**Kick-off: combat robot with a wedge shell and a swinging pickaxe**

Our student club has a place in an indoor robot combat event. We need one radio-controlled robot that drives under opponents with its wedge and strikes them with a pick. We build one this year, with no repeat planned.

**Size and mass**
- At most 30 kg, ready to fight.
- Closed, with the pick at rest, it fits a crate 1.1 m long, 1.0 m wide and 0.4 m high. The aerial may come off.

**Driving**
- At least 2.5 m/s, turning on the spot, for five-minute bouts.
- Drive supply is 9.6 V, to suit the nickel-cadmium charging we have.

**Wedge**
- The front edge gets under a body that clears the floor by 5 mm, and passes floor joints with 2 mm steps.
- The closed ramp bears a 70 kg adult standing at its middle.

**Pick**
- A swing of 150 degrees in half a second, with at least 4 N m at the pivot throughout.
- The point lands at least 50 mm ahead of the wedge and no more than 80 mm above the floor.
- 40 blows in a bout.
- If the pick jams in an opponent, nothing may overheat or break.

**Event safety rules**
- With the shell closed, a marshal can cut all electrical power, release any stored energy and lock the weapon.
- Loss of the radio signal stops the drive and returns the weapon to rest.

**Between bouts**
- Drive batteries are changed and stored energy is renewed within ten minutes, with hand tools.

**Cost**
- Materials and bought parts should stay within 1,000 euros. Members give their labour free. We have access to ordinary wood and metal workshops, and small jobs can go out.

Please come back with a layout, the load cases and a list of what remains to be tested.

---

**What the bout asks**

I size the drive for 30 kg. With all of it on two tyres and a friction of 0.6, each tyre can push 30 × 9.81 × 0.6 / 2 = 88 N. The ramp case is 700 N. The pick needs 4 N m at the worst point of its swing.

**1. Two driven wheels and two ball castors**

Two wheels at different speeds steer the robot, and the nose rides on castors 431 mm ahead of the axle. Four driven wheels would grip better. The two extra drive units alone add 2.8 kg and double the drive's cost, so they lose.

**2. Complete cordless drills as drive units**

A 9.6 V drill brings motor, 36:1 gearbox, chuck and battery in one cheap purchase. Separate gearmotors and packs would strain the budget.
- Speed: 14,400 / 36 = 400 rpm, which is 3.1 m/s on a 150 mm wheel.
- Torque needed to slip a tyre: 88 N × 0.075 m = 6.6 N m. The drill gives 8.6 N m at stall and 1.4 N m continuously.
- Rolling at 5% drag needs about 0.55 N m a wheel.
- A 1.7 Ah pack can give 20 A on average for five minutes.

The drills lie on their sides. Standing up, grip and pack would reach about 299 mm above the floor and take the room of the deck and air bottle.

**3. The wheel's load stays off the chuck**

A wheel held only by the chuck hangs 125 mm beyond the spindle's thread. At 150 N that is 19 N m, or over 220 MPa in a 9.5 mm thread with the robot's weight resting on the two wheels. So a 10 mm C45 axle runs in plastic bushes in a steel bracket on each side of the wheel, and the drill supplies torque only. An aluminium hub is cross-pinned to the axle and bolted to a bought pram wheel.

**4. A thin plate with wood under it**

The base is 6 mm plywood, 800 × 779 mm, with windows for the wheels. Two pine keels and two battens, 24 mm deep, stiffen it and leave 12 mm to the floor. I estimate about 3 mm of sag. The keels also run under the axe's pivot blocks, whose screws pass through them.

**5. Air drives the pick**

A third drill could swing it, but a jam would hold its motor at stall, at about 50 A. A cylinder can stall without heating, though the air parts weigh more.
- Thrust: bore 50 at 4 bar gives 785 N.
- Mean torque: 785 N × 0.070 m / 2.62 rad = 21 N m, before friction.
- Air per double stroke: about 0.26 l at 5 bar absolute, or 1.31 l free.
- The 1.1 l bottle, filled to 70 bar and used down to 8, gives 1.1 × 62 / 1.31 = 52 blows, less what the tubes take.
- The strike valve is a 120 l/min type. At 5 bar absolute it passes as much as one of 120 × 5 / 4 = 150 l/min would at 4, and fills the striking end in about 0.27 s. A larger one would hit harder, but would overload the rubber buffers. The return valve is a 150 l/min type and sends the axe back on more air, so the cylinder's cushion at the rear end has to spare the rest buffer; to be tested.

**6. From a high cylinder to a low axe**

The cylinder could lie on the baseplate between the battery packs. They stand 98 mm apart, so its 64 mm caps would leave 17 mm a side for leads and for drawing the packs. I put it on a 12 mm plywood deck above the drills, where cylinder, valves and regulator lift off together.

Its axis is then 160 mm up and the axe's pivot 64 mm. A single sloping link would push the piston rod sideways with about 210 N. A rocker brings the thrust down instead. A short drag link joins it to the rod, and the side force falls to 785 × 3.6 / 64.9 = 44 N.

A 25 mm crank turns the axe through 150 degrees. It starts about 13 degrees past one dead centre and stops about 15 short of the other:
- At rest: 1049 N in the link × 5.6 mm = 5.9 N m.
- At the buffer: 1261 N × 6.3 mm = 7.9 N m.

The levers and links are S235 plate or bar, and the arm is heat-treated 42CrMo4. The spike reaches 90 mm from the arm. Folded, its point lies 200 mm up, under the ramp's face at 214. A person's weight sags the ramp 6 mm, which would bare the point of a spike 10 mm longer. Both ends of the swing land on rubber.

**7. A light skin on steel ribs**

The shell is 2 mm aluminium with a 24 degree ramp. Its skin is about 0.84 m², so 2 mm steel would add 8.6 kg and break the mass limit. Two ribs and a cross angle of S235 carry a person on the ramp. They are 2 mm thick, since 1.5 would leave too little below the yield. A bevelled 3 mm steel strip forms the lip, 2.5 mm off the floor underneath and 3.0 mm on top.

The shell hinges at the tail. A lift-off shell would need its aerial lead unplugged each time. Two feet stand on the plate, and an M8 screw in each runs in under the plate's edge.

**8. Power that a marshal can cut**

- Each drill pack feeds only its own 60 A controller, through a 40 A fuse and its own pole of a removable link.
- A 12 V battery feeds valves, fan and receiver through the third pole.
- The link pulls out through a hole in the cheek, and the air tap is reached through the back.
- A ball lock pin holds the axe, and is reached through the crank's slot in the ramp.
- Without radio pulses, drives and valves drop out. The switch board powers the valves only for the blow, and the return valve is open at rest, so air then takes the pick back.
- The aerial's lead crosses along the hinge axis, where it only twists. The whip stands outside the metal shell.

**Making one robot**

Nothing here justifies a mould or press tool.
- Plywood is routed flat, so inside corners keep a cutter's radius. Battens and bearers are sawn from planed stock.
- Sheet parts are laser cut and folded, with reliefs where flanges end.
- Links are cut from plate, and their eyes reamed afterwards.
- Axles and shafts are ground bar. Hubs are turned, and blocks sawn and milled from bar.
- Drills, wheels, castors, cylinder, valves, bottle, controllers, hinges and pins are bought.

**Assembly**

1. Glue and screw the battens, pads and wooden supports to the baseplate.
2. Build each wheel, axle and drill as a unit, lower it in, and fit clips and grip plates.
3. Fit the 12 V battery, link and fuses.
4. Build the air parts on the deck, lower it, and fit its leg.
5. Add rocker, axe, buffers and bottle.
6. Fit and wire the electronics box.
7. Rivet and bolt the shell together, and hang it. Shim its feet, then drill and tap the lock screws' holes, which are left out when cheeks and feet are made.

**Service**

Pull the link, dump the air, pin the axe, back out two screws and swing the shell open. The right pack slides out of its grip. The left one comes out after two screws free the deck's leg.

**Check against the brief**

| Target | Verdict |
|---|---|
| One robot | Met; no dedicated tooling |
| 30 kg | Met on paper: a tally by assembly gives about 27.0 kg; to be weighed |
| 1.1 × 1.0 × 0.4 m | Met: 0.97 × 0.86 × 0.31 m without aerial |
| 2.5 m/s | Met on paper: 3.1 m/s by gearing, and 3.1 × (1 − 0.55 / 8.6) = 2.9 with rolling drag; about 2.6 if rated load slows the motor by a sixth; to be tested |
| Turning on the spot | Met by layout |
| Five minutes, 9.6 V | Voltage met; endurance to be tested |
| 5 mm gap, 2 mm steps | Met as drawn (3.0 and 2.5 mm), but missed with the 3 mm of plate sag that I estimate, which uses up the margin. Shims under the shell's feet must make it good. Their thickness has to be worked out from the sag of the finished robot, and the lock screws' holes are drilled only once they are set; to be tested |
| 70 kg on the ramp | To be tested; with ribs and cross angle 2 mm thick I estimate 180 × 1.5 / 2 = 135 MPa and 8 × 1.5 / 2 = 6 mm of sag at 700 N. At 1.5 mm it would be 180 MPa, which is thin for a person against a yield of 235 |
| 150 degrees in 0.5 s | Angle met; time to be tested |
| 4 N m throughout | Not shown: 5.9 without friction; a 10% seal loss, and friction of 0.1 on the 8 mm crank pin and 12 mm shaft, leave 0.9 × 1049 N × (5.6 − 0.1 × (4 + 6)) mm = 4.3. That is close for guessed friction, and lifting the axe's own weight takes about 0.8 of it, which leaves 3.5. Even this needs the regulator at 4 bar, the top of its range; 3 bar would leave 3.26 − 0.8 = 2.5. The crank must be pinned a little further round on its shaft, at the expense of the 7.9 N m at the buffer, or the regulator must give more than 4 bar; to be worked out before release, then tested |
| Landing point | Met: about 63 mm ahead, 74 mm up |
| 40 blows | About 48 expected: the bottle, made for 120 bar, is filled to 70, for 1.1 × 62 / 1.31 = 52, less what the tubes take. Filled to 60 it would give only about 40; to be tested |
| Jammed pick | No motor to overheat; impact strength to be tested |
| Isolation, release, lock | Isolation and lock met by layout with the pick at rest; a pick left forward swings back under air as the link is pulled, so hands must be clear of it. If it stays jammed, it must be pushed back by hand, only after the air is dumped, before the pin fits. Whether the event allows either is still to be asked. The tap's lever may empty only the tubes, so a bleed screw on the tap empties the bottle, and a check valve round the regulator lets the cylinder's return end out through the tubes; to be tested |
| Signal loss | Met on paper: drive stops, the strike valve vents, and the return valve, open at rest, lets air drive the axe back; one closed at rest would leave it forward. The rod takes a tenth of the piston's area, so from the buffer there is 0.9 × 1261 N × 0.898 × (6.3 − 0.1 × (4 + 6)) mm = 5.4 N m, against about 0.8 from the axe's weight; to be tested |
| Ten-minute service | To be tested |
| 1,000 euros | Not costed; drills, pram wheels and plywood serve it, but the parts list has to be priced before anything is bought |

I accept three weak spots. The small valves make the blow weak, the left pack is slower to change, and the robot can't drive upside down.

The model below doesn't have the shims under the shell's feet, and shows the lock screws' holes where they would fall without them.

design.py (build123d, millimetres) builds the pieces and their assembly, and ends with product, the parts list, where each made piece names the folder of its shop programs. Its other words: bodies: what moves as one, the first standing still; joins: how the copies of a body hold; joints: a tree, each at 0 in the pose drawn; after: joints that move first; holds_by: the pair that keeps a setting, or hand, or load; loose: taken away before the rest moves; stops: copies that meet at the end of a range; loops: pins that close a linkage; couples: gears, screws, belts and cables; rolls: how it runs on the floor; cables: drawn only; order: each copy with the way it comes from, and how far; show: about six seconds of the product at work; comes_out: pulls right out; along: threaded on before the wire is fixed; bends: pressed aside as the other moves; in_place: wound, tied or threaded where it sits; yearly: how many are made in a year; spec: the ratings, loads, sizes and flows of such a product; drives: what moves each axis; tools: tool points with their payload; unit: two parts of one bought reducer or screw. Part 1 of 4:

FILE: design.py
"""A two-wheeled combat robot with a pneumatic pickaxe.

The origin is on the floor under the middle of the axle; the nose points to -y."""
import functools
import math

from build123d import *


sin, cos, tan = (lambda a: math.sin(math.radians(a))), (lambda a: math.cos(math.radians(a))), (lambda a: math.tan(math.radians(a)))
UP, DOWN, RIGHT, LEFT, BACK, FRONT = (0, 0, 1), (0, 0, -1), (1, 0, 0), (-1, 0, 0), (0, 1, 0), (0, -1, 0)
STANDING = (Align.CENTER, Align.CENTER, Align.MIN)
SIDES = (1, -1)

# ---------------------------------------------------------------- sizes: screw holes
M3_CLEAR, M4_CLEAR, M5_CLEAR, M6_CLEAR, M8_CLEAR = 3.4, 4.5, 5.5, 6.6, 9
M4_SINK, M5_SINK, M6_SINK, WOOD_SINK = 9, 11.2, 13.4, 8  # ISO 10642 heads, and 4 mm wood screws
PILOT, SMALL_PILOT = 2.8, 2  # for 4 mm and 2.9 mm screws in wood
PITCH = {3: 0.5, 4: 0.7, 5: 0.8, 6: 1, 8: 1.25}
PIN_D = 4  # ISO 8752 spring pins
LEAD_IN = 0.5

# ---------------------------------------------------------------- sizes: baseplate and castors
PLATE_T, PLATE_Z = 6, 36  # quarter-inch plywood in the 6 mm stock size
TOP = PLATE_Z + PLATE_T
NOSE, NOSE_CORNER, SHOULDER, WING, TAIL = (190, -556), (240, -520), (400, -100), (400, 82), (270, 223)
ROUTER_R, WING_R = 5, 12  # inside corners keep a cutter's radius
TYRE_WINDOW, HUB_WINDOW = (307, 350, -80, 70), (281, 320, -46, 46)  # x0, x1, y0, y1
SLOT_W, SLOT_L = 5, 12  # for bands and clips
PAD_W, PAD_L, PAD_T, PAD_AT, PAD_TURN = 92, 90, 18, (186, -439), 21
PAD_STEM, PAD_SCREWS = (0, 9), (68, 66)  # the screws go in from below
BALL_D, CUP_D, CASTOR_H, CUP_LIP, STEM_L, WASHER_T = 40, 56, 47, 33.4, 25, 1.6  # ball castor with an M8 stem
CUP_HOLE = CUP_D + 3
PADS = [Location((s * PAD_AT[0], PAD_AT[1], TOP), (0, 0, -s * PAD_TURN)) for s in SIDES]

# ---------------------------------------------------------------- sizes: battens under the plate
KEEL_W, BATTEN_W, BATTEN_H, KEEL_Y = 25, 20, 24, (-540, 222)  # a keel under each pivot block carries the tail and the axe's thrust
CROSS_BATTEN_L, AXLE_BATTEN_L = 780, 556  # one runs out past the wheels' windows, one lies under the drills
LAP, LAP_PLAY, CLIP_WAY = 8, 0.3, (12, 2)  # the keels are halved over the battens; a shallow trench passes each drill clip
KEEL_SCREWS, BATTEN_SCREW_X = (-45, 200), 225  # glued, and screwed through the plate from above
BATTEN_Z = PLATE_Z - BATTEN_H

# ---------------------------------------------------------------- sizes: wheels and axles (x from the middle)
WHEEL_D, WHEEL_W, WHEEL_X, RIM_D, WEB_T = 150, 32, 312, 112, 4
AXLE_Z = WHEEL_D / 2
AXLE_D, AXLE_PLAY, AXLE_FROM, AXLE_TO = 10, 0.05, 233, 366
SHANK_L, SHANK_FLAT, SHANK_FLATS = 26, 4.2, (0, 120, 240)  # three flats for the chuck's jaws
HUB_D, HUB_T, HUB_STEP_D, HUB_STEP_T, HUB_NECK_D, SPIGOT_D = 90, 12, 76, 6, 14, 20
HUB_BOLT_R, HUB_PIN_X = 30, 328
INNER_X, OUTER_X, BRACKET_T = 279, 353, 3  # the brackets' faces toward the wheel
BRACKET_W, BRACKET_FOOT, BRACKET_EAR, BRACKET_BOLTS = 66, 26, 13, (17, 22)
BUSH_D, BUSH_FLANGE, END_PLAY = 12, 1, 0.5  # plain bushes in the brackets
HUB_FROM, HUB_TO = INNER_X + BUSH_FLANGE + END_PLAY, OUTER_X - BUSH_FLANGE - END_PLAY
DRIVES = [Location((0, 0, AXLE_Z)), Location((0, 0, AXLE_Z), (0, 180, 0))]  # right, left: x runs out along the spindle
HUB_BOLTS = [(HUB_BOLT_R * cos(a), HUB_BOLT_R * sin(a)) for a in range(0, 360, 90)]
BRACKETS = [Location((s * x, 0, TOP), (0, 0, 0 if s * way > 0 else 180)) for s in SIDES for x, way in ((INNER_X, -1), (OUTER_X, 1))]

# ---------------------------------------------------------------- sizes: cordless drills, lying on their sides
DRILL_D, DRILL_TAIL, DRILL_NOSE, DRILL_WALL = 52, 24, 176, 2.5
CAN_D, CAN_FROM, CAN_TO, MOTOR_SHAFT = 38, 62, 119, 3.2  # 550-size motor
GEARBOX_D, RING_D, SUN_D, STAGE_L, SPINDLE_D, BEARING_X = 40, 35, 7, 13, 12, 190  # two planetary stages at pitch size
STAGE_RATIO = 1 + RING_D / SUN_D
CLUTCH_D, CLUTCH_TO, SLEEVE_D, SLEEVE_TO, CHUCK_TIP = 42, 201, 34, 236, 257
GRIP_X, GRIP_RAKE, GRIP_W, GRIP_T, GRIP_L = 140, 11, 44, 40, 153
PACK_W, PACK_L, PACK_T, PACK_STEM = 100, 66, 58, 20  # the pack plugs into the grip by its stem
CONTACT_T, CONTACT_X, TRIGGER = 8, 8, (22, 14, 44)  # the contacts' leads leave by the trigger's opening: length, width, place down the grip
COVER_SCREWS, GRIP_SCREWS = (44, 110, 154), (40, 62)  # recessed screws along the body and down the grip
GRIP = Location((GRIP_X, 0, 0), (0, 0, -GRIP_RAKE))
CLIP_X, CLIP_W, CLIP_T = 167, 9, 0.7
SADDLE_W, SADDLE_H, PLY_T = 50, 16, 18
CRADLE_W, CRADLE_L, CRADLE_AT, GRIP_PLAY, GRIP_PLATE_T = 104, 64, 104, 1, 3
CRADLE_H = AXLE_Z + GRIP_T / 2 - TOP
CRADLE_TOP_SCREWS, CRADLE_FOOT_SCREWS = [(38, 0), (-38, 0)], [(38, -16), (-38, -16)]
CRADLES = [Location((s * (GRIP_X - CRADLE_AT * sin(GRIP_RAKE)), -CRADLE_AT * cos(GRIP_RAKE), TOP), (0, 0, -s * GRIP_RAKE)) for s in SIDES]

# ---------------------------------------------------------------- sizes: deck
DECK_Z, DECK_T = 110, 12
DECK_TOP = DECK_Z + DECK_T
DECK_X, DECK_Y, TONGUE_X, TONGUE_Y = (-135, 66), (-135, 106), -11, -232
BEARER_L, BEARER_H, BEARER_Y = 110, DECK_Z - TOP, -96  # it stands over the cross batten
BEARER_SCREWS, BEARER_TOP_SCREWS = (-38, 20), (10, 42)  # the deck's screws stand clear of cylinder and valves, so that it lifts off with them
REAR_BEARER_L, REAR_BEARER_SCREWS, REAR_BEARER_TOP_SCREWS = 70, (-22, 22), (22,)  # two, fore and aft, so that the recoil can't rack the deck
STAY_X, STAY_W, STAY_T, STAY_Z, POST_Y, POST_D = 27, 24, 12, 68, -209, 28
STAY_L = BEARER_Y - PLY_T / 2 - POST_Y
LEG_X, LEG_W, LEG_T, LEG_Y, LEG_TOP = -138, 38, 2, -230, 52
LEG_SCREWS, CLINCH_HOLE = [(-127, -201), (-127, -187)], 5.4  # two screws from above free the leg, and the left pack behind it
WHITE_T, WHITE_BACK, WHITE_GAP, WHITE_WEB_X, WHITE_SHORT_X = 8, -146, (-208, -180), -72, -122
WHITE_WINDOW, WHITE_SCREWS = (28, 18, -194), [(-112, -163), (-104, -220), (-42, -217), (-28, -217)]

# ---------------------------------------------------------------- sizes: air cylinder and valves
CYL_X, CYL_Y, CYL_Z = -35, -76, 160  # middle of the front cap's face
BORE, STROKE, PISTON_L, PISTON_ROD_D, BAR = 50, 75, 19, 16, 4
CAP_W, CAP_T, HEAD_L, BARREL_D, TIE_PITCH, TIE_D, TIE_OUT = 64, 16, 14, 55, 46.5, 8, 13  # tie rods, rod, its thread and the ports as ISO 21287, bore 50
GLAND_D, GLAND_L, ROD_OUT, PORT_D = 26, 28, 34, 9.73  # ports G1/8
ROD_D, ROD_PITCH, ROD_THREAD, ROD_FLATS, ROD_FLATS_L = 12, 1.25, 22, 13, 5
BARREL_L = STROKE + PISTON_L
CYL_L = 2 * CAP_T + HEAD_L + BARREL_L
CYLINDER = Plane((CYL_X, CYL_Y, CYL_Z), RIGHT, FRONT).location
TIES = [(x * TIE_PITCH / 2, y * TIE_PITCH / 2) for y in (-1, 1) for x in (-1, 1)]
FOOT_T, FOOT_H, FRONT_FOOT, REAR_FOOT, FOOT_BOLT_IN, FOOT_BOLT_X = 3, 27, 58, 40, 13, 22
FRONT_FOOT_ROWS, REAR_FOOT_ROWS = (FRONT_FOOT - FOOT_BOLT_IN, 23), (REAR_FOOT - FOOT_BOLT_IN,)  # from the cap's face
FOOT_BOLTS = [(CYL_X + s * FOOT_BOLT_X, y) for y in [CYL_Y - k for k in FRONT_FOOT_ROWS] + [CYL_Y + CYL_L + k for k in REAR_FOOT_ROWS] for s in SIDES]
PORT_HOLE = (CYL_X, CYL_Y + CAP_T / 2, 20)  # in the deck, for the front port's fitting
VALVES, VALVE_AXIS, VALVE_SCREWS, COIL_D, COIL_L = [(-91, 22), (18, 22)], 24, [(-14, -40), (14, -40)], 30, 34
REAR_BEARERS = [Location((x, 68, TOP), (0, 0, 90)) for x, _ in VALVES]
REGULATOR_AT, REGULATOR_SCREWS = (52, 38), [(0, -9), (0, 9)]
TUBE_D, SLEEVE_OUT, SLEEVE_L, TUBE_IN, PASSAGE_D = 6, 9.5, 14, 12, 3.5  # push-in ports for 6 mm tube
VALVE_PORTS, REGULATOR_PORTS = [(-11, 7), (11, 7)], [(6, 5.5), (0, 13), (-6, 5.5)]  # x and z, the inlet first
STRIP_AT, STRIP_POLES, STRIP_PITCH, STRIP_SCREWS = (-125, 50), 12, 8, (-32, 32)
BOTTLE_D, BOTTLE_L, BOTTLE_AT, BOTTLE_TURN = 84, 280, (188, -61, 146), 27
NECK_D, NECK_PITCH, NECK_L, NECK_OUT = 18, 1.5, 12, 8  # M18 x 1.5 for the tap, as ISO 15245
TAP_W, TAP_S = 36, 22
TAP_Y = BOTTLE_L / 2 + NECK_OUT + TAP_S / 2
BOTTLE = Location(BOTTLE_AT, (0, 0, BOTTLE_TURN))  # y runs along it toward the tap
BOTTLE_RESTS, REST_W, REST_DROP, REST_SCREWS, TIE_W, TIE_T = (-124, 124), 68, 28, (-20, 20), 7.6, 1.6
RESTS = [Location((*BOTTLE_AT[:2], TOP), (0, 0, BOTTLE_TURN)) * Location((0, y, 0)) for y in BOTTLE_RESTS]
END_STOP_L, END_STOP_H, END_STOP_TOP, END_STOP_GAP, END_STOP_SCREWS = 67, 89, 18, 0.5, (15, 42)  # a knee at each end holds the bottle in a ram
END_STOPS = [rest * Location((0, 0, 0), (0, 0, turn)) * Location((PLY_T / 2, 0, 0)) for rest, turn in zip(RESTS, (-90, 90))]  # x runs away from the rest

# ---------------------------------------------------------------- sizes: axe and linkage
PIVOT_Y, PIVOT_Z, SHAFT_D, SHAFT_PLAY = -487, 64, 12, 0.04  # the shaft runs in bronze bushes
BLOCK_W, BLOCK_L, BLOCK_H, BLOCK_CHAMFER, BLOCK_SCREWS, SEAT_D, FLANGE_T = 25, 48, 40, 1.5, (-16, 16), 18, 3
CHOCK_W, CHOCK_L = 28, 36
CRANK_R, CRANK_ANGLE, CRANK_T, BOSS_R, EYE_R = 25, 28, 20, 15, 10  # angles rise from the rearward level
SWING = 150  # it brings the pick's point down to 10 above the pivot
LINK_L, LINK_T, LINK_H, LINK_PIN, LINK_BORE = 211, 10, 14, 8, 8.05
LINK_KNEE = (21, 20)  # the link arches over the shaft, and clears it by 4 even on dead centre
SHOULDER_L, SHIM_T = 12, 1  # the link has 1 of end play on its shoulder screws, for the plate's own tolerance
ROCKER_AT, ROCKER_LEG, ROCKER_ARM, ROCKER_KNEE = (-255, 57), 74, 50, 116  # its pivot; from the wrist pin to the pivot and to the fork, and the angle between
ROCKER_T, ROCKER_W, ROCKER_BOSS_R, ROCKER_PIN, ROCKER_BUSH_D = 15, 18, 11, 10, 12
ROCKER_FOOT_T, ROCKER_FOOT_L, ROCKER_FOOT_H, ROCKER_FOOT_SCREWS = 15, 44, 27, (-14, 14)
DRAG_L, DRAG_T, DRAG_H, FORK_GAP, FORK_DEPTH, FORK_PIN_L = 65, 6, 16, 8, 11, 16  # the drag link floats sideways in its two forks
EYE_S, EYE_L, EYE_THREAD, LOCK_NUT_H = 18, 35, 16, 6
ARM_X, ARM_L, ARM_D, ARM_ANGLE, ARM_HUB_T, ARM_HUB_L, ARM_HUB_WAIST, SOCKET_L = 3, 275, 12, 10, 20, 48, 22, 26
PICK_D, PICK_L, PICK_BUTT, PICK_SHANK, PICK_TIP = 20, 90, 18, 18, 1.2  # short enough to stay under the ramp when a person stands on it
LEVER_X, LEVER_T, LEVER_L, LEVER_TOP = 15, 15, 45, 11
SET_SCREW_X, CRANK_SET_ANGLE, LEVER_SET_ANGLE = 5, 130, 120  # set screws take up the play on the shaft; one more locks the crank's pin
BUFFER_D, BUFFER_H, SQUEEZE = 16, 8, 1  # both ends of the swing are on rubber, with 2 of the cylinder's stroke to spare
BLOW_BUFFER_D, BLOW_BUFFER_H, BLOW_BUFFER_STUD, BLOW_PAD = 25, 20, 18, (80, 40)  # it takes a missed blow, 5 J, in 9 mm; a pad doubles the plate there
BUFFER_AT, BLOW_BUFFER_AT = (LEVER_X + LEVER_T / 2, PIVOT_Y + LEVER_L - BUFFER_D / 2), (ARM_X, PIVOT_Y - 38)
AXE_LOCK_D, AXE_LOCK_HOLE, AXE_LOCK_GRIP, AXE_LOCK_Y = 6, 6.2, 40, 24  # a ball lock pin through rest lever and plate makes the axe safe
AXE_LOCK_AT = (LEVER_X + LEVER_T / 2, PIVOT_Y + AXE_LOCK_Y)
FACE_X = CYL_X + ROCKER_T / 2  # the faces of rocker and crank that the link runs on
CRANK_X = FACE_X - CRANK_T
BLOCK_X = (CRANK_X - 0.4 - FLANGE_T - BLOCK_W / 2, LEVER_X + LEVER_T + 0.8 + FLANGE_T + BLOCK_W / 2)
SHAFT_X = (BLOCK_X[0] - BLOCK_W / 2 + 1, BLOCK_X[1] + BLOCK_W / 2 - 1)
CRANK_PIN_X, LEVER_PIN_ANGLE = CRANK_T - 6, -45
SHAFT_PINS = [(CRANK_X + CRANK_PIN_X, CRANK_ANGLE), (ARM_X, ARM_ANGLE), (LEVER_X + LEVER_T / 2, LEVER_PIN_ANGLE)]
ARM_PINS = (ARM_HUB_L - SOCKET_L / 2, ARM_L)
ARM_FROM, ARM_TO = ARM_HUB_L - SOCKET_L + 1, ARM_L + PICK_D / 2 + 1
CHOCK_AT = (BLOCK_X[1], PIVOT_Y + (BLOCK_L + CHOCK_L) / 2)
ROCKER_FOOT_X = CYL_X + FORK_PIN_L / 2


def bearing_to(a, b):
    return math.degrees(math.atan2(b[1] - a[1], b[0] - a[0]))


def step_from(point, length, angle):
    return point[0] + length * cos(angle), point[1] + length * sin(angle)


def linkage(crank_angle):
    """The y and z of the crank's pin, the wrist pin, the rocker's fork pin and the piston rod's pin."""
    crank = step_from((PIVOT_Y, PIVOT_Z), CRANK_R, crank_angle)
    span = math.dist(ROCKER_AT, crank)
    leg = bearing_to(ROCKER_AT, crank) - math.degrees(math.acos((span**2 + ROCKER_LEG**2 - LINK_L**2) / (2 * span * ROCKER_LEG)))
    wrist = step_from(ROCKER_AT, ROCKER_LEG, leg)
    fork = step_from(wrist, ROCKER_ARM, leg + 180 + ROCKER_KNEE)
    return crank, wrist, fork, (fork[0] + math.sqrt(DRAG_L**2 - (CYL_Z - fork[1]) ** 2), CYL_Z)


CRANK_PIN, WRIST, FORK_PIN, ROD_PIN = linkage(CRANK_ANGLE)
TRAVEL = round(ROD_PIN[0] - linkage(CRANK_ANGLE + SWING)[3][0], 2)

# ---------------------------------------------------------------- sizes: electrics
BOX_W, BOX_L, BOX_H, BOX_T, BOX_AT = 115, 154, 65, 1.5, (-236, -195)
BOX = Location((*BOX_AT, TOP))  # sizes below are from the middle of its underside
BOX_BOLTS = [(-44, 64), (44, -20)]
FAN_S, FAN_T, FAN_PITCH, FAN_Z, FAN_OPENING, FAN_DUCT, FAN_HUB = 50, 15, 40, 29, 38, 47.2, 25
GROMMET_HOLE, REAR_GROMMET, SIDE_GROMMET = 16, (34, 36), (-26, 48)  # along the wall, and up it
ESC_W, ESC_L, ESC_H, ESCS = 42, 30, 38, [(-22.5, -51), (22.5, -51)]
ESC_LEDGE, ESC_SOCKETS, ESC_SOCKET_D, ESC_SIGNAL_Z = 10, (-15, -5, 5, 15), 4, 28  # upright sockets: battery minus and plus, two for the motor
SINK_H, SINK_BASE, FIN_T, FINS, SINK_SCREWS = 18, 4, 2, 6, (-16, 16)
FIN_PITCH = (ESC_W - FIN_T) / (FINS - 1)
RX_W, RX_L, RX_H, RX_PAD_H, RX_AT = 50, 70, 28, 32, (-24, 21)
FUSE_W, FUSE_L, FUSE_H, FUSE_Y, FUSE_Z = 22, 32, 16, 11, 42  # a holder for two blade fuses
PACK_FUSE, AUX_FUSE = Location((-245, -76, TOP), (0, 0, 90)), (30, 14, 10)  # every battery has a fuse in its plus lead
BOARD_W, BOARD_L, BOARD_T, BOARD_AT, BOARD_Z, BOARD_HOLES = 46, 80, 1.6, (29, 26), 8, (36, 70)
STANDOFF_D, BOARD_CORNER = 4.2, 2
PLUG_X, PLUG_Y = 16, {"supply": 24, "strike": 13, "return": 2, "fan": -9, "radio": -22}  # JST XH sockets on the board
AUX_W, AUX_L, AUX_H, AUX_AT, AUX_BANDS, BAND_W, BAND_T = 97, 43, 52, (-177, 100), (-199, -146), 7, 2
AUX_COVER, AUX_TERMINAL_Y = (20, 1), 10  # the strip over the cells' vents is sunk into the front of the lid
CLEAT_L, CLEAT_W, CLEAT_GAP, AUX_MIDDLE = 40, 10, 0.5, sum(AUX_BANDS) / 2  # four cleats keep that battery from sliding in a ram
CLEATS = [place for s in SIDES for place in (Location((AUX_MIDDLE, AUX_AT[1] + s * ((AUX_L + CLEAT_W) / 2 + CLEAT_GAP), TOP)),
                                             Location((AUX_AT[0] + s * ((AUX_W + CLEAT_W) / 2 + CLEAT_GAP), AUX_AT[1], TOP), (0, 0, 90)))]
LINK_SOCKET = Location((-331, -160, TOP), (0, 0, -21))
SOCKET_W, SOCKET_H, SOCKET_LONG, SOCKET_SCREWS, SOCKET_THREAD = 22, 18, 40, (-10, 10), 11.5
SOCKET_POLES, SOCKET_ROWS = (-7, 0, 7), (5, 13)  # 12 V, left drive, right drive; in below and out above
STUDS = [(-153, -380), (-108, -315), (-299, -322)]  # the 12 V battery's posts: plus, plus beyond the link (for a meter), minus
STUD_D, STUD_H, STUD_THREAD = 9, 17, 7.5  # each is a shrouded socket on a nylon pillar, so that nothing bare is live
FAN_SCREWS = [(x * FAN_PITCH / 2, FAN_Z + z * FAN_PITCH / 2) for x in SIDES for z in SIDES]
STANDOFFS = [(BOARD_AT[0] + x * BOARD_HOLES[0] / 2, BOARD_AT[1] + y * BOARD_HOLES[1] / 2) for x in SIDES for y in SIDES]

# ---------------------------------------------------------------- sizes: shell, as it lies when shut
HINGE_L, HINGE_LEAF, HINGE_T, KNUCKLE_R, HINGE_PIN, HINGE_X, HINGE_ROW = 100, 34, 2, 4, 4, 150, 22
ANGLE_T, ANGLE_NARROW, ANGLE_PITCH, ANGLE_SLOT, ANGLE_HOLE, ANGLE_HOLE_Z, ANGLE_GAP = 1.5, 25, 25, (12, 6), 8, 15, 5
TAIL_ANGLE, SEAT_ANGLE, RIB_ANGLE, CROSS_ANGLE = (2 * TAIL[0], 40), (750, 60), (516, 28), (700, 40)  # length, wide flange
HINGE_BOLTS = [s * HINGE_X + k * ANGLE_PITCH for s in SIDES for k in SIDES]
TAIL_BOLTS, SEAT_BOLTS = [-250, 0, 250], [-350, 0, 350]
RIB_X, RIB_AT, RIB_ROW, RIB_BOLTS = 88, 266, 12, [-150, -25, 100, 225]  # two ribs run from the lip to the cross angle, and are bolted to both
RIB_TOE, RIB_TAPER, RIB_TAB = 7, 190, (26, 5)  # a rib's depth at the lip, the length of its taper; its tab's length, and gap to the skin
RIB_KNEE = (40, 15)  # the taper rises steeply at first: this far from the lip, to this depth
RIB_T = 2  # ribs and cross angle are thicker than the other angles, as they carry a person
CROSS_AT, CROSS_ROW, CROSS_BOLTS = 530, 15, [-325, -100, 100, 325]
CROSS_BELLY, BELLY_HALF, BELLY_END = 40, 175, 240  # the cross angle is this deep under the ribs, and runs out to the narrow flange before the bottle
LIP_HALF, LIP_OUT, LIP_LAP, LIP_T, LIP_LAND = 210, 24, 26, 3, 0.5  # a bevelled steel strip brings the lip to 2.5 off the floor
LIP_ROW, LIP_BOLTS = RIB_AT - 10 * ANGLE_PITCH, [k * (RIB_X + RIB_ROW) for k in range(-2, 3)]
SHOE_AT, SHOE_L, SHOE_W, SHOE_LIP, SHOE_T, SHOE_DROP, SHOE_BOLTS = 395, 60, 28, 50, 8, 20, (-20, 20)  # the shell's feet
LOCK_D, LOCK_L, LOCK_OUT = 8, 45, 15  # a screw in each foot is run in under the plate's edge, and locks the shell down
LOCK_Z = PLATE_Z - LOCK_D / 2 - 0.5  # as without shims: these holes are drilled at assembly, once the shims under the feet are set
HINGE_Y, HINGE_Z = 233, TOP + ANGLE_T + KNUCKLE_R
SHELL_HALF, SKIN_T, SIDE_T, SIDE_R, HEM_Z = 430, 2, 2, 2, 12  # aluminium sign sheet stiffened with steel shelving angle, thicknesses
LIP, RAMP_SLOPE, BACK_R, TAPER, TAPER_Y, SIDE_TIP_Y = (-690, 10), 24, 180, 20, -100, -660
FLARE, SKIRT_L, SEAT_L, NOTCH_HALF = 25, 43, 74, TAIL[0] + 4
NOTCH_LIP = 3.8  # past the hinge pin: on a slope this edge butts on the tail angle, so that the open shell can't roll on
AXE_SLOT, CRANK_SLOT = (ARM_X - 15, ARM_X + 15, 250, 520), (-53, 42, 135, 300)  # x0, x1, and from and to up the ramp
FLANGE_W, RIVET_IN, RIVET_HOLE, RELIEF = 24, 14, 4.1, 2.5
CHEEK_FLANGE, CHEEK_RIVETS, TOP_FLANGE, SEAT_FLANGE, SEAT_RIVETS = (-622, -112), 5, (-92, -50), (-20, 62), (-4, 46)
HAND_HOLE = (120, 64, 160, 74)  # length, height, along the cheek, z: lifts the shell, and the link is pulled straight out through it
TAP_HOLE = (110, 90, 115, 50, 15)  # width, length, x, angle up the back, corner: a hand reaches the air tap with the shell locked
AERIAL_AT, AERIAL_L, AERIAL_STUD = (-360, 660), 300, 14  # a whip on the ramp, outside the metal shell
SEAT_OUT = KNUCKLE_R + ANGLE_T + SKIN_T
RAMP = Plane((0, *LIP), RIGHT, (0, -sin(RAMP_SLOPE), cos(RAMP_SLOPE)))  # the ramp's outer face; y runs up it
SEAT = Plane((0, HINGE_Y, HINGE_Z), RIGHT, (0, -cos(FLARE), -sin(FLARE)))  # through the hinge pin; y runs up the skirt, z inward
CHEEK = Plane((SHELL_HALF, TAPER_Y, 0), (-sin(TAPER), -cos(TAPER), 0), (-cos(TAPER), sin(TAPER), 0))  # the right cheek's outer face; z inward
KINK = SEAT.from_local_coords((0, SEAT_L, -SEAT_OUT))
APEX_Z = LIP[1] + (KINK.Y - LIP[0]) * tan(RAMP_SLOPE)
BACK_CENTRE = (KINK.Y - BACK_R, APEX_Z - BACK_R * tan((90 + RAMP_SLOPE) / 2))
_centre = (HINGE_Y - BACK_CENTRE[0], BACK_CENTRE[1] - HINGE_Z)  # ahead of and above the pin
OPENING = 180 - math.degrees(math.asin((BACK_R - HINGE_Z) / math.hypot(*_centre)) + math.atan2(_centre[1], _centre[0]))  # the back lies on the floor
OPEN = Location((0, HINGE_Y, HINGE_Z), (-OPENING, 0, 0)) * Location((0, -HINGE_Y, -HINGE_Z))


# ================================================================ helpers
def at(point, way=UP):
    """A place whose z axis points that way."""
    return Plane(point, z_dir=way).location


def spots(places, points):
    """The x and y of each point, as seen from each of the places."""
    return [tuple((place * Location((*point, 0))).position)[:2] for place in places for point in points]


def on_shaft(x, angle, centre=(PIVOT_Y, PIVOT_Z)):
    """A place on a crosswise pin: z along the pin, x at that angle above the rearward level."""
    return Plane((x, *centre), (0, cos(angle), sin(angle)), RIGHT).location


def holes(points, way, d, depth, sink=0):
    """Holes into the piece being built, from each point; sink is the mouth of a 90 degree countersink."""
    with Locations(*[at(point, way) for point in points]):
        Cylinder(d / 2, depth, align=STANDING, mode=Mode.SUBTRACT)
        if sink:
            Cone(sink / 2, d / 2, (sink - d) / 2, align=STANDING, mode=Mode.SUBTRACT)


def tapped(points, way, d, thread, depth, pitch=None):
    holes(points, way, d, thread)
    holes(points, way, round(d - (pitch or PITCH[d]), 1), depth)


def level(points, z):
    return [(x, y, z) for x, y in points]


def outline(points, plane=Plane.XZ):
    """A closed polygon on a plane. For a revolve its points are (radius, place along the axis): XZ turns about z, YX about x, XY about y."""
    return plane * Face(Wire.make_polygon([(*p, 0) for p in points]))


def window(x0, x1, y0, y1):
    with Locations(((x0 + x1) / 2, (y0 + y1) / 2)):
        Rectangle(x1 - x0, y1 - y0)


def strip(points, t, radii):
    """The section of a bent sheet that lies left of a line through the points, with these inner radii at its corners."""
    points = [Vector(p) for p in points]
    ways = [(b - a).normalized() for a, b in zip(points, points[1:])]
    lefts = [Vector(-w.Y, w.X) for w in ways]
    edges = [Edge.make_line(points[k], points[k] + lefts[k] * t) for k in (0, -1)]
    for off in (0, t):
        here = points[0] + lefts[0] * off
        for k, r in enumerate(radii):
            turn = math.atan2(ways[k].cross(ways[k + 1]).Z, ways[k].dot(ways[k + 1]))
            corner = points[k + 1] + (lefts[k] + lefts[k + 1]) * (off / (1 + math.cos(turn)))
            back = (r + t - off if turn > 0 else r + off) * math.tan(abs(turn) / 2)
            start, end = corner - ways[k] * back, corner + ways[k + 1] * back
            edges += [Edge.make_line(here, start), Edge.make_tangent_arc(start, ways[k], end)]
            here = end
        edges.append(Edge.make_line(here, points[-1] + lefts[-1] * off))
    return Face(Wire(edges))


def lever_outline(*ends):
    """The boss and the lever's round ends (length, angle, radius), anticlockwise, joined by their tangents."""
    polar = lambda r, a: Vector(r * cos(a), r * sin(a))
    rounds = [(Vector(), BOSS_R)] + [(polar(length, a), r) for length, a, r in ends]
    pairs = list(zip(rounds, rounds[1:] + rounds[:1]))
    normals = [math.degrees(math.atan2((b - a).Y, (b - a).X) + math.asin((ra - rb) / (b - a).length)) - 90 for (a, ra), (b, rb) in pairs]
    with BuildSketch() as sketch:
        with BuildLine():
            for k, ((a, ra), (b, rb)) in enumerate(pairs):
                CenterArc(a, ra, normals[k - 1], (normals[k] - normals[k - 1]) % 360)
                Line(a + polar(ra, normals[k]), b + polar(rb, normals[k]))
        make_face()
    return sketch.sketch


def bar(a, b, width):
    """A bar with round ends between two points of the sketch being drawn."""
    with Locations(Location(((a[0] + b[0]) / 2, (a[1] + b[1]) / 2), bearing_to(a, b))):
        SlotCenterToCenter(math.dist(a, b), width)


def lead_in_bore(d, length, point=(0, 0, 0), way=UP):
    """A through bore with a lead-in at the mouth that it is reamed from."""
    holes([point], way, d, length, d + 2 * LEAD_IN)


def push_in_ports(points):
    """Sleeves toward +y from each point, with the tube's socket and the passage behind it."""
    with Locations(*[at((x, y - 2, z), BACK) for x, y, z in points]):
        Cylinder(SLEEVE_OUT / 2, SLEEVE_L + 2, align=STANDING)
    mouths = [(x, y + SLEEVE_L, z) for x, y, z in points]
    holes(mouths, FRONT, TUBE_D + 0.1, TUBE_IN)
    holes(mouths, FRONT, PASSAGE_D, SLEEVE_L + 3)


def ramp_under(y):
    """The height of the ramp's inner face."""
    return LIP[1] + (y - LIP[0]) * tan(RAMP_SLOPE) - SKIN_T / cos(RAMP_SLOPE)


def seam(y):
    """Where the outer face of the right side meets the ramp's inner face."""
    return Vector(SHELL_HALF - max(TAPER_Y - y, 0) * tan(TAPER), y, ramp_under(y))


# ---------------------------------------------------------------- where things are fastened
CASTORS = spots(PADS, [PAD_STEM])
PAD_SCREW_SPOTS = [(x * PAD_SCREWS[0] / 2, y * PAD_SCREWS[1] / 2) for x in SIDES for y in SIDES]
BRACKET_SPOTS = spots(BRACKETS, [(BRACKET_BOLTS[0], s * BRACKET_BOLTS[1]) for s in SIDES])
BEARER_SPOTS = [(x, BEARER_Y) for x in BEARER_SCREWS]
DECK_SPOTS = [(x, BEARER_Y) for x in BEARER_TOP_SCREWS] + spots(REAR_BEARERS, [(k, 0) for k in REAR_BEARER_TOP_SCREWS])
BATTEN_SPOTS = [(x, y) for x in BLOCK_X for y in KEEL_SCREWS] + [(s * BATTEN_SCREW_X, y) for y in (BEARER_Y, 0) for s in SIDES]
BLOCK_SPOTS = [(x, PIVOT_Y + k) for x in BLOCK_X for k in BLOCK_SCREWS]
ROCKER_SPOTS = [(ROCKER_FOOT_X + ROCKER_FOOT_T / 2, ROCKER_AT[0] + k) for k in ROCKER_FOOT_SCREWS]
SOCKET_SPOTS = spots([LINK_SOCKET, PACK_FUSE], [(0, k) for k in SOCKET_SCREWS])
VALVE_SPOTS = spots([Location(v) for v in VALVES], VALVE_SCREWS)
STRIP_SPOTS = [(STRIP_AT[0], STRIP_AT[1] + k) for k in STRIP_SCREWS]
REGULATOR_SPOTS = spots([Location(REGULATOR_AT)], REGULATOR_SCREWS)
TAIL_SPOTS = [(x, HINGE_Y - HINGE_ROW) for x in TAIL_BOLTS]
HINGE_SPOTS = [(x, HINGE_Y - HINGE_ROW) for x in HINGE_BOLTS]
LONG_SCREW_SPOTS = (spots(CRADLES, CRADLE_FOOT_SCREWS) + spots(REAR_BEARERS, [(k, 0) for k in REAR_BEARER_SCREWS])
                    + spots(RESTS, [(k, 0) for k in REST_SCREWS]) + spots(END_STOPS, [(k, 0) for k in END_STOP_SCREWS]))
SLOTS = ([Location((s * CLIP_X, k * (DRILL_D + SLOT_W) / 2)) for s in SIDES for k in SIDES]
         + [Location((x, AUX_AT[1] + k * (AUX_L + SLOT_W) / 2)) for x in AUX_BANDS for k in SIDES]
         + [Location(p, BOTTLE_TURN + 90) for p in spots(RESTS, [(k * (BOTTLE_D + SLOT_W) / 2, 0) for k in SIDES])])
PLATE_HOLES = [  # points, hole, countersink in the underside
    (spots(PADS, PAD_SCREW_SPOTS) + LONG_SCREW_SPOTS, M4_CLEAR, WOOD_SINK),
    (SOCKET_SPOTS + STUDS, M4_CLEAR, M4_SINK),
    (BRACKET_SPOTS + TAIL_SPOTS + HINGE_SPOTS + spots([BOX], BOX_BOLTS) + [CHOCK_AT], M5_CLEAR, M5_SINK),
    ([(STAY_X, POST_Y)], M5_CLEAR, 0), (BEARER_SPOTS, M4_CLEAR, 0), ([AXE_LOCK_AT], AXE_LOCK_HOLE, 0),
    (BLOCK_SPOTS + ROCKER_SPOTS + [BLOW_BUFFER_AT], M6_CLEAR, 0)]
RIBS = [Plane(RAMP.from_local_coords((s * RIB_X, RIB_AT, -SKIN_T)), RAMP.y_dir * s, -RAMP.z_dir).location for s in SIDES]
CROSS = Plane(RAMP.from_local_coords((0, CROSS_AT + CROSS_ANGLE[1], -SKIN_T)), RIGHT, -RAMP.z_dir).location
RIB_SPOTS = [(s * (RIB_X + RIB_ROW), RIB_AT + k) for s in SIDES for k in RIB_BOLTS] + [(x, CROSS_AT + CROSS_ANGLE[1] - CROSS_ROW) for x in CROSS_BOLTS]
LIP_SPOTS = [(x, LIP_ROW) for x in LIP_BOLTS]
SEAT_SPOTS = [(x, HINGE_ROW) for x in SEAT_BOLTS]
LEAF_SPOTS = [(x, HINGE_ROW) for x in HINGE_BOLTS]
SIDE_FLANGES = [  # of the right side: the corner line from and to, the way into the shell, the skin's outward normal, rivets along the line
    (seam(CHEEK_FLANGE[0]), seam(CHEEK_FLANGE[1]), CHEEK.z_dir, RAMP.z_dir, [0.06 + 0.86 * k / (CHEEK_RIVETS - 1) for k in range(CHEEK_RIVETS)]),
    (seam(TOP_FLANGE[0]), seam(TOP_FLANGE[1]), Vector(LEFT), RAMP.z_dir, [0.5]),
    (*(SEAT.from_local_coords((SHELL_HALF, s, SKIN_T - SEAT_OUT)) for s in SEAT_FLANGE), Vector(LEFT), -SEAT.z_dir,
     [(s - SEAT_FLANGE[0]) / (SEAT_FLANGE[1] - SEAT_FLANGE[0]) for s in SEAT_RIVETS])]


def across(a, b, normal, toward):
    """The direction square to the line from a to b, in the face of that normal, on the side of toward."""
    way = normal.cross(b - a).normalized()
    return way if way.dot(toward) > 0 else -way


def both_sides(point, way):
    return [(Vector(s * point.X, point.Y, point.Z), Vector(s * way.X, way.Y, way.Z)) for s in SIDES]


RIGHT_RIVETS = [(a + (b - a) * f + across(a, b, out, inward) * RIVET_IN + out * SKIN_T, out) for a, b, inward, out, along in SIDE_FLANGES for f in along]
RIVETS = [pair for rivet in RIGHT_RIVETS for pair in both_sides(*rivet)]
RIGHT_FOOT_BOLTS = [CHEEK.from_local_coords((SHOE_AT + k, TOP, 0)) for k in SHOE_BOLTS]
FOOT_BOLT_PLACES = [at(*pair) for point in RIGHT_FOOT_BOLTS for pair in both_sides(point, -CHEEK.z_dir)]
SHELL_FEET = [Plane(point, way.cross(Vector(UP)), UP).location for point, way in both_sides(CHEEK.from_local_coords((SHOE_AT, TOP, SIDE_T)), CHEEK.z_dir)]
LOCKS = [at(point + out * LOCK_OUT, out) for point, out in both_sides(CHEEK.from_local_coords((SHOE_AT, LOCK_Z, 0)), -CHEEK.z_dir)]


# ================================================================ chassis
def make_baseplate():
    half = [NOSE, NOSE_CORNER, SHOULDER, WING, (TAIL[0], WING[1]), TAIL]
    with BuildPart() as plate:
        with BuildSketch() as plan:
            Polygon(*half, *[(-x, y) for x, y in reversed(half)], align=None)
            wing = plan.vertices().filter_by_position(Axis.Y, WING[1] - 1, WING[1] + 1)
            fillet([v for v in wing if abs(v.X) > TAIL[0] + 1], WING_R)
            fillet([v for v in plan.vertices() if math.dist((abs(v.X), v.Y), (TAIL[0], WING[1])) < 1], ROUTER_R)
            with BuildSketch(mode=Mode.PRIVATE) as wheel_window:
                window(*TYRE_WINDOW)
                window(*HUB_WINDOW)
                fillet(wheel_window.vertices(), ROUTER_R)
            add([wheel_window.sketch, wheel_window.sketch.mirror(Plane.YZ)], mode=Mode.SUBTRACT)
            with Locations(*SLOTS):
                SlotOverall(SLOT_L, SLOT_W, mode=Mode.SUBTRACT)
        extrude(amount=PLATE_T)
        holes(level(CASTORS, 0), UP, CUP_HOLE, PLATE_T)
        for points, d, sink in PLATE_HOLES:
            holes(level(points, 0), UP, d, PLATE_T, sink)
        holes(level(BATTEN_SPOTS, PLATE_T), DOWN, M4_CLEAR, PLATE_T, WOOD_SINK)
    return plate.part


def trenches(places, width, depth, z):
    """Across a batten that lies along x, from that height up."""
    with Locations(*[(x, 0, z) for x in places]):
        Box(width, 2 * KEEL_W, depth, align=STANDING, mode=Mode.SUBTRACT)


def make_keel():
    """Its x is the robot's y."""
    with BuildPart() as keel:
        with BuildSketch():
            window(*KEEL_Y, -KEEL_W / 2, KEEL_W / 2)
        extrude(amount=BATTEN_H)
        trenches((BEARER_Y, 0), BATTEN_W + LAP_PLAY, LAP, 0)
        holes([(PIVOT_Y + k, 0, 0) for k in BLOCK_SCREWS], UP, M6_CLEAR, BATTEN_H, M6_SINK)
        holes([(y, 0, BATTEN_H) for y in KEEL_SCREWS], DOWN, PILOT, 16)
    return keel.part


def batten_blank(length):
    Box(length, BATTEN_W, BATTEN_H, align=STANDING)
    trenches(BLOCK_X, KEEL_W + LAP_PLAY, BATTEN_H - LAP, LAP)
    holes([(s * BATTEN_SCREW_X, 0, BATTEN_H) for s in SIDES], DOWN, PILOT, 16)


def make_cross_batten():
    with BuildPart() as batten:
        batten_blank(CROSS_BATTEN_L)
        holes([(x, 0, 0) for x in BEARER_SCREWS], UP, M4_CLEAR, BATTEN_H, WOOD_SINK)
    return batten.part


def make_axle_batten():
    with BuildPart() as batten:
        batten_blank(AXLE_BATTEN_L)
        trenches((CLIP_X, -CLIP_X), *CLIP_WAY, BATTEN_H - CLIP_WAY[1])
    return batten.part


def make_buffer_pad():
    """It lies between the keels; the buffer's stud goes through it."""
    with BuildPart() as pad:
        Box(*BLOW_PAD, PLATE_T, align=STANDING)
        holes([(ARM_X - sum(BLOCK_X) / 2, 0, 0)], UP, M6_CLEAR, PLATE_T)
    return pad.part


def make_castor_pad():
    with BuildPart() as pad:
        Box(PAD_W, PAD_L, PAD_T, align=STANDING)
        holes([(*PAD_STEM, 0)], UP, CUP_HOLE, CASTOR_H - TOP)  # the cup's seat
        holes([(*PAD_STEM, 0)], UP, M8_CLEAR, PAD_T)
        holes(level(PAD_SCREW_SPOTS, 0), UP, PILOT, 14)
    return pad.part


def bearer_block(length, screws, top_screws):
    Box(length, PLY_T, BEARER_H, align=STANDING)
    holes([(x, 0, 0) for x in screws], UP, PILOT, 26)
    holes([(x, 0, BEARER_H) for x in top_screws], DOWN, PILOT, 26)


def make_bearer():
    with BuildPart() as bearer:
        bearer_block(BEARER_L, BEARER_SCREWS, BEARER_TOP_SCREWS)
        holes([(STAY_X, PLY_T / 2, STAY_Z + STAY_T / 2 - TOP)], FRONT, M4_CLEAR, PLY_T, WOOD_SINK)
    return bearer.part


def make_rear_bearer():
    with BuildPart() as bearer:
        bearer_block(REAR_BEARER_L, REAR_BEARER_SCREWS, REAR_BEARER_TOP_SCREWS)
    return bearer.part


def make_battery_cleat():
    with BuildPart() as cleat:
        Box(CLEAT_L, CLEAT_W, PLATE_T, align=STANDING)
    return cleat.part


def make_deck():
    with BuildPart() as deck:
        with BuildSketch() as plan:
            window(*DECK_X, *DECK_Y)
            window(DECK_X[0], TONGUE_X, TONGUE_Y, DECK_Y[0])
            fillet(plan.vertices().sort_by_distance((TONGUE_X, DECK_Y[0]))[0], ROUTER_R)
        extrude(amount=DECK_T)
        holes(level(DECK_SPOTS, DECK_T), DOWN, M4_CLEAR, DECK_T, WOOD_SINK)
        holes(level(LEG_SCREWS, DECK_T), DOWN, M4_CLEAR, DECK_T, M4_SINK)
        holes(level(FOOT_BOLTS + WHITE_SCREWS, 0), UP, M5_CLEAR, DECK_T, M5_SINK)
        holes(level(REGULATOR_SPOTS, 0), UP, M4_CLEAR, DECK_T, M4_SINK)
        holes(level(VALVE_SPOTS + STRIP_SPOTS, 0), UP, SMALL_PILOT, DECK_T)
        holes([(*PORT_HOLE[:2], 0)], UP, PORT_HOLE[2], DECK_T)
    return deck.part


def make_stay():
    """Takes the cylinder's recoil from the front bearer to the plate. Its origin is on the post."""
    with BuildPart() as stay:
        with BuildSketch() as plan:
            Circle(POST_D / 2)
            window(-STAY_W / 2, STAY_W / 2, 0, STAY_L)
            fillet(plan.vertices().filter_by_position(Axis.Y, 1, POST_D), ROUTER_R)
        extrude(amount=STAY_T)
        holes([(0, 0, STAY_T)], DOWN, M5_CLEAR, STAY_T, M5_SINK)
        holes([(0, STAY_L, STAY_T / 2)], FRONT, PILOT, 24)
    return stay.part


def make_stay_post():
    with BuildPart() as post:
        Cylinder(POST_D / 2, STAY_Z - TOP, align=STANDING)
        holes([(0, 0, 0)], UP, M5_CLEAR, STAY_Z - TOP)
    return post.part


def make_deck_leg():
    """Props the corner of the deck's tongue, in front of the left battery pack."""
    height = DECK_Z - TOP
    with BuildPart() as leg:
        with BuildSketch(Plane.YZ):
            add(strip([(LEG_T, 0), (LEG_T, height - LEG_T), (LEG_TOP, height - LEG_T)], LEG_T, [LEG_T]))
        extrude(amount=LEG_W / 2, both=True)
        holes([(x - LEG_X, y - LEG_Y, height) for x, y in LEG_SCREWS], DOWN, CLINCH_HOLE, LEG_T)
    return leg.part


def seat_block(width, height, centre, radius):
    """A board on edge with a round seat in its top."""
    with BuildSketch(Plane.XZ) as sketch:
        window(-width / 2, width / 2, 0, height)
        with Locations((0, centre)):
            Circle(radius, mode=Mode.SUBTRACT)
    return sketch.sketch


def make_drill_saddle():
    with BuildPart() as saddle:
        extrude(seat_block(SADDLE_W, SADDLE_H, AXLE_Z - TOP, DRILL_D / 2), amount=PLY_T / 2, both=True)
    return saddle.part


def make_bottle_rest():
    centre = BOTTLE_AT[2] - TOP
    with BuildPart() as rest:
        extrude(seat_block(REST_W, centre - REST_DROP, centre, BOTTLE_D / 2), amount=PLY_T / 2, both=True)
        holes([(x, 0, 0) for x in REST_SCREWS], UP, PILOT, 26)
    return rest.part


def make_bottle_stop():
    """Its back lies against a bottle rest at x = 0, and its horn stands before the bottle's end."""
    face, seat = BOTTLE_L / 2 + END_STOP_GAP - BOTTLE_RESTS[1] - PLY_T / 2, BOTTLE_AT[2] - BOTTLE_D / 2 - TOP - 8
    with BuildPart() as stop:
        with BuildSketch(Plane.XZ) as side:
            Polygon((0, 0), (END_STOP_L, 0), (END_STOP_L, PLY_T), (face + END_STOP_TOP, END_STOP_H), (face, END_STOP_H), (face, seat), (0, seat), align=None)
            fillet(side.vertices().sort_by_distance((face, seat))[0], ROUTER_R)
        extrude(amount=PLY_T / 2, both=True)
        holes([(x, 0, 0) for x in END_STOP_SCREWS], UP, PILOT, 26)
    return stop.part


def make_grip_cradle():
    with BuildPart() as cradle:
        Box(CRADLE_W, CRADLE_L, CRADLE_H, align=STANDING)
        with Locations((0, 0, CRADLE_H - GRIP_T)):
            Box(GRIP_W + GRIP_PLAY, CRADLE_L, GRIP_T, align=STANDING, mode=Mode.SUBTRACT)
        holes(level(CRADLE_FOOT_SCREWS, 0), UP, PILOT, 26)
        holes(level(CRADLE_TOP_SCREWS, CRADLE_H), DOWN, PILOT, 28)
    return cradle.part


def make_grip_plate():
    with BuildPart() as plate:
        with BuildSketch():
            RectangleRounded(CRADLE_W, CRADLE_L, 2)
        extrude(amount=GRIP_PLATE_T)
        holes(level(CRADLE_TOP_SCREWS, GRIP_PLATE_T), DOWN, M4_CLEAR, GRIP_PLATE_T, WOOD_SINK)
    return plate.part


def make_band(half, top, round_top, width, t):
    """A clip or tie along y, drawn round a thing of that half width and through two slots under the plate. Its origin is on the plate's underside."""
    with BuildPart() as band:
        with BuildSketch(Plane.XZ) as loop:
            window(-half - t, half + t, -t, top + (0 if round_top else t))
            if round_top:
                with Locations((0, top)):
                    Circle(half + t)
            fillet(loop.vertices().group_by(Axis.Y)[0] if round_top else loop.vertices(), t)
            with Locations((0, top / 2)):
                Rectangle(2 * half, top, mode=Mode.SUBTRACT)
            if round_top:
                with Locations((0, top)):
                    Circle(half, mode=Mode.SUBTRACT)
        extrude(amount=width / 2, both=True)
    return band.part


def make_drill_clip():
    with BuildPart() as clip:
        add(make_band(DRILL_D / 2, AXLE_Z - PLATE_Z, True, CLIP_W, CLIP_T))
        with Locations((-DRILL_D / 2 - CLIP_T - 4, 0, AXLE_Z - PLATE_Z - 9)):
            Box(8, CLIP_W + 2, 16)  # the worm's housing
            Cylinder(3.2, 14, align=STANDING)
        with Locations(*[Location((0, 0, AXLE_Z - PLATE_Z), (0, a, 0)) * Location((0, 0, DRILL_D / 2)) for a in range(-60, 61, 10)]):
            Box(1.6, CLIP_W / 2, 3, mode=Mode.SUBTRACT)  # the worm's slots
    return clip.part


def make_castor_cup():
    middle = BALL_D / 2 - CASTOR_H
    mouth = math.sqrt(BALL_D**2 / 4 - (middle + CUP_LIP) ** 2)
    with BuildPart() as cup:
        revolve(outline([(0, STEM_L), (3.2, STEM_L), (4, STEM_L - 0.8), (4, 0), (CUP_D / 2, 0), (CUP_D / 2, middle), (mouth + 1, -CUP_LIP), (0, -CUP_LIP)]), Axis.Z)
        fillet(cup.edges().filter_by(GeomType.CIRCLE).filter_by_position(Axis.Z, -1, 1).sort_by(SortBy.RADIUS)[-1], CUP_D * 0.12)
        with Locations((0, 0, middle)):
            Sphere(BALL_D / 2 + 0.1, mode=Mode.SUBTRACT)
    return cup.part


def make_castor_ball():
    with BuildPart() as ball:
        with Locations((0, 0, BALL_D / 2 - CASTOR_H)):
            Sphere(BALL_D / 2)
    return ball.part


# ================================================================ wheels: along x, in place on the axle
def shank_flats():
    return [Location((0, 0, 0), (a, 0, 0)) * Location((AXLE_FROM + SHANK_L / 2, 0, SHANK_FLAT + 2)) for a in SHANK_FLATS]


def make_axle():
    r = (AXLE_D - AXLE_PLAY) / 2
    with BuildPart() as axle:
        revolve(outline([(0, AXLE_FROM), (r, AXLE_FROM), (r, AXLE_TO), (0, AXLE_TO)], Plane.YX), Axis.X)
        chamfer(axle.edges().filter_by(GeomType.CIRCLE), LEAD_IN)
        with Locations(*shank_flats()):
            Box(SHANK_L, AXLE_D, 4, mode=Mode.SUBTRACT)
        holes([(HUB_PIN_X, 0, r)], DOWN, PIN_D, AXLE_D)
    return axle.part


HUB_FACE = WHEEL_X - HUB_T - HUB_STEP_T
HUB_PROFILE = [(HUB_NECK_D / 2, HUB_FROM), (HUB_NECK_D / 2, HUB_FACE), (HUB_STEP_D / 2 - 1, HUB_FACE), (HUB_STEP_D / 2, HUB_FACE + 1), (HUB_STEP_D / 2, WHEEL_X - HUB_T),
               (HUB_D / 2 - 1, WHEEL_X - HUB_T), (HUB_D / 2, WHEEL_X - HUB_T + 1), (HUB_D / 2, WHEEL_X), (SPIGOT_D / 2 - 0.1, WHEEL_X), (SPIGOT_D / 2 - 0.1, HUB_TO - 1), (SPIGOT_D / 2 - 1.1, HUB_TO)]

def make_wheel_hub():
    with BuildPart() as hub:
        revolve(outline([(AXLE_D / 2, HUB_FROM), *HUB_PROFILE, (AXLE_D / 2, HUB_TO)], Plane.YX), Axis.X)
        holes([(WHEEL_X, y, z) for y, z in HUB_BOLTS], LEFT, M5_CLEAR, HUB_T + HUB_STEP_T)
        holes([(HUB_PIN_X, 0, SPIGOT_D / 2)], DOWN, PIN_D, SPIGOT_D)
    return hub.part


def make_wheel_centre():
    x0, x1, rim, boss = WHEEL_X, WHEEL_X + WHEEL_W, RIM_D / 2, SPIGOT_D / 2
    with BuildPart() as wheel:
        revolve(outline([(boss, x0), (rim, x0), (rim, x1), (rim - 4, x1), (rim - 5, x0 + WEB_T), (boss + 5, x0 + WEB_T), (boss + 4, x1), (boss, x1)], Plane.YX), Axis.X)
        for a in range(0, 360, 45):  # ribs between the bolts
            with Locations(Location((0, 0, 0), (a + 22.5, 0, 0)) * Location((x0 + 12, (rim + boss) / 2, 0))):
                Box(22, rim - boss - 6, 2.5)
        holes([(x0, y, z) for y, z in HUB_BOLTS], RIGHT, M5_CLEAR, WEB_T)
    return wheel.part


def make_tyre():
    with BuildPart() as tyre:
        with BuildSketch(Plane.XY) as section:
            window(WHEEL_X, WHEEL_X + WHEEL_W, RIM_D / 2, WHEEL_D / 2)
            fillet(section.vertices().group_by(Axis.Y)[-1], 13)
            fillet(section.vertices().group_by(Axis.Y)[0], 2)
        revolve(axis=Axis.X)
    return tyre.part


def make_axle_bracket():
    """The foot runs along +x, away from the wheel."""
    height = AXLE_Z - TOP
    with BuildPart() as bracket:
        with BuildSketch(Plane.XZ):
            add(strip([(0, height + BRACKET_EAR), (0, 0), (BRACKET_FOOT, 0)], BRACKET_T, [BRACKET_T]))
        extrude(amount=BRACKET_W / 2, both=True)
        with BuildSketch(Plane.YZ) as cheek:
            Polygon((-BRACKET_W / 2, 0), (BRACKET_W / 2, 0), (BRACKET_W / 2, 18), (BRACKET_EAR, height + BRACKET_EAR), (-BRACKET_EAR, height + BRACKET_EAR), (-BRACKET_W / 2, 18), align=None)
            fillet(cheek.vertices().group_by(Axis.Y)[-1], 10)
        extrude(amount=BRACKET_FOOT, mode=Mode.INTERSECT)
        lead_in_bore(BUSH_D, BRACKET_T, (0, 0, height), RIGHT)
        holes([(BRACKET_BOLTS[0], s * BRACKET_BOLTS[1], 0) for s in SIDES], UP, M5_CLEAR, BRACKET_T)
    return bracket.part


# ================================================================ cordless drill, bought: along x, the grip toward -y
def grip_section(distance, width, thick, radius):
    with BuildSketch(Plane(GRIP * Plane.XZ.offset(distance).location)) as sketch:
        RectangleRounded(width, thick, radius)
    return sketch.sketch


@functools.cache
def drill_housing():
    r, w, flare = DRILL_D / 2, DRILL_WALL, GRIP_L - 15
    with BuildPart() as housing:
        revolve(outline([(0, DRILL_TAIL), (r, DRILL_TAIL), (r, DRILL_NOSE), (0, DRILL_NOSE)], Plane.YX), Axis.X)
        fillet(housing.edges().filter_by(GeomType.CIRCLE).sort_by(Axis.X)[0], 12)
        extrude(grip_section(0, GRIP_W, GRIP_T, 16), amount=flare)
        loft([grip_section(flare, GRIP_W, GRIP_T, 16), grip_section(GRIP_L - 6, PACK_W - 12, PACK_T - 4, 8), grip_section(GRIP_L, PACK_W - 12, PACK_T - 4, 8)], ruled=True)
        room, can, box = r - w, CAN_D / 2, GEARBOX_D / 2  # two ribs hold the motor, and the nose holds the gearbox
        revolve(outline([(0, DRILL_TAIL), (10, DRILL_TAIL), (10, DRILL_TAIL + w), (room - 8, DRILL_TAIL + w), (room, DRILL_TAIL + 12), (room, CAN_FROM + 4), (can, CAN_FROM + 4), (can, CAN_FROM + 7),
                         (room, CAN_FROM + 7), (room, CAN_TO - 3), (can, CAN_TO - 3), (can, CAN_TO), (room, CAN_TO), (room, DRILL_NOSE - 14), (box, DRILL_NOSE - 14), (box, DRILL_NOSE), (0, DRILL_NOSE)],
                        Plane.YX), Axis.X, mode=Mode.SUBTRACT)
        extrude(grip_section(14, GRIP_W - 2 * w, GRIP_T - 2 * w - 2, 13), amount=GRIP_L, mode=Mode.SUBTRACT)
        with Locations(*[(CAN_FROM + 14 + 7 * k, 0, 0) for k in range(4)]):
            Box(3, 18, DRILL_D + 2, mode=Mode.SUBTRACT)  # vents
        with Locations(GRIP * Location((GRIP_W / 2, -TRIGGER[2], 0))):
            Box(GRIP_W / 2, *TRIGGER[:2], mode=Mode.SUBTRACT)
        for s in SIDES:
            holes([(x, 0, s * r) for x in COVER_SCREWS] + [(GRIP * Location((0, -y, s * GRIP_T / 2))).position for y in GRIP_SCREWS], (0, 0, -s), 6, 1.5)
    return housing.part


def make_drill_half(side):
    with BuildPart() as half:
        add(drill_housing())
        split(bisect_by=Plane.XY, keep=Keep.TOP if side > 0 else Keep.BOTTOM)
    return half.part


def make_drill_pack():
    with BuildPart() as pack:
        extrude(grip_section(GRIP_L, PACK_W, PACK_T, 5), amount=PACK_L)
        fillet(pack.faces().sort_by(Axis.Y)[0].edges(), 3)
        extrude(grip_section(GRIP_L, GRIP_W - 2 * DRILL_WALL, GRIP_T - 2 * DRILL_WALL - 2, 13), amount=-PACK_STEM)
        with Locations(*[GRIP * Location((x, -GRIP_L - 11, s * PACK_T / 2)) for x in (-36, -12, 12, 36) for s in SIDES]):
            Box(3, 22, 3, mode=Mode.SUBTRACT)  # finger grooves
    return pack.part


def make_contact_block():
    """It stays in the grip; a spring clip in each of its two holes meets the pack's stem."""
    with BuildPart() as block:
        extrude(grip_section(GRIP_L - PACK_STEM, GRIP_W - 2 * DRILL_WALL, GRIP_T - 2 * DRILL_WALL - 2, 13), amount=-CONTACT_T)
        holes([(GRIP * Location((0, PACK_STEM - GRIP_L, s * CONTACT_X))).position for s in SIDES], Plane(GRIP).y_dir, 6, CONTACT_T)
    return block.part
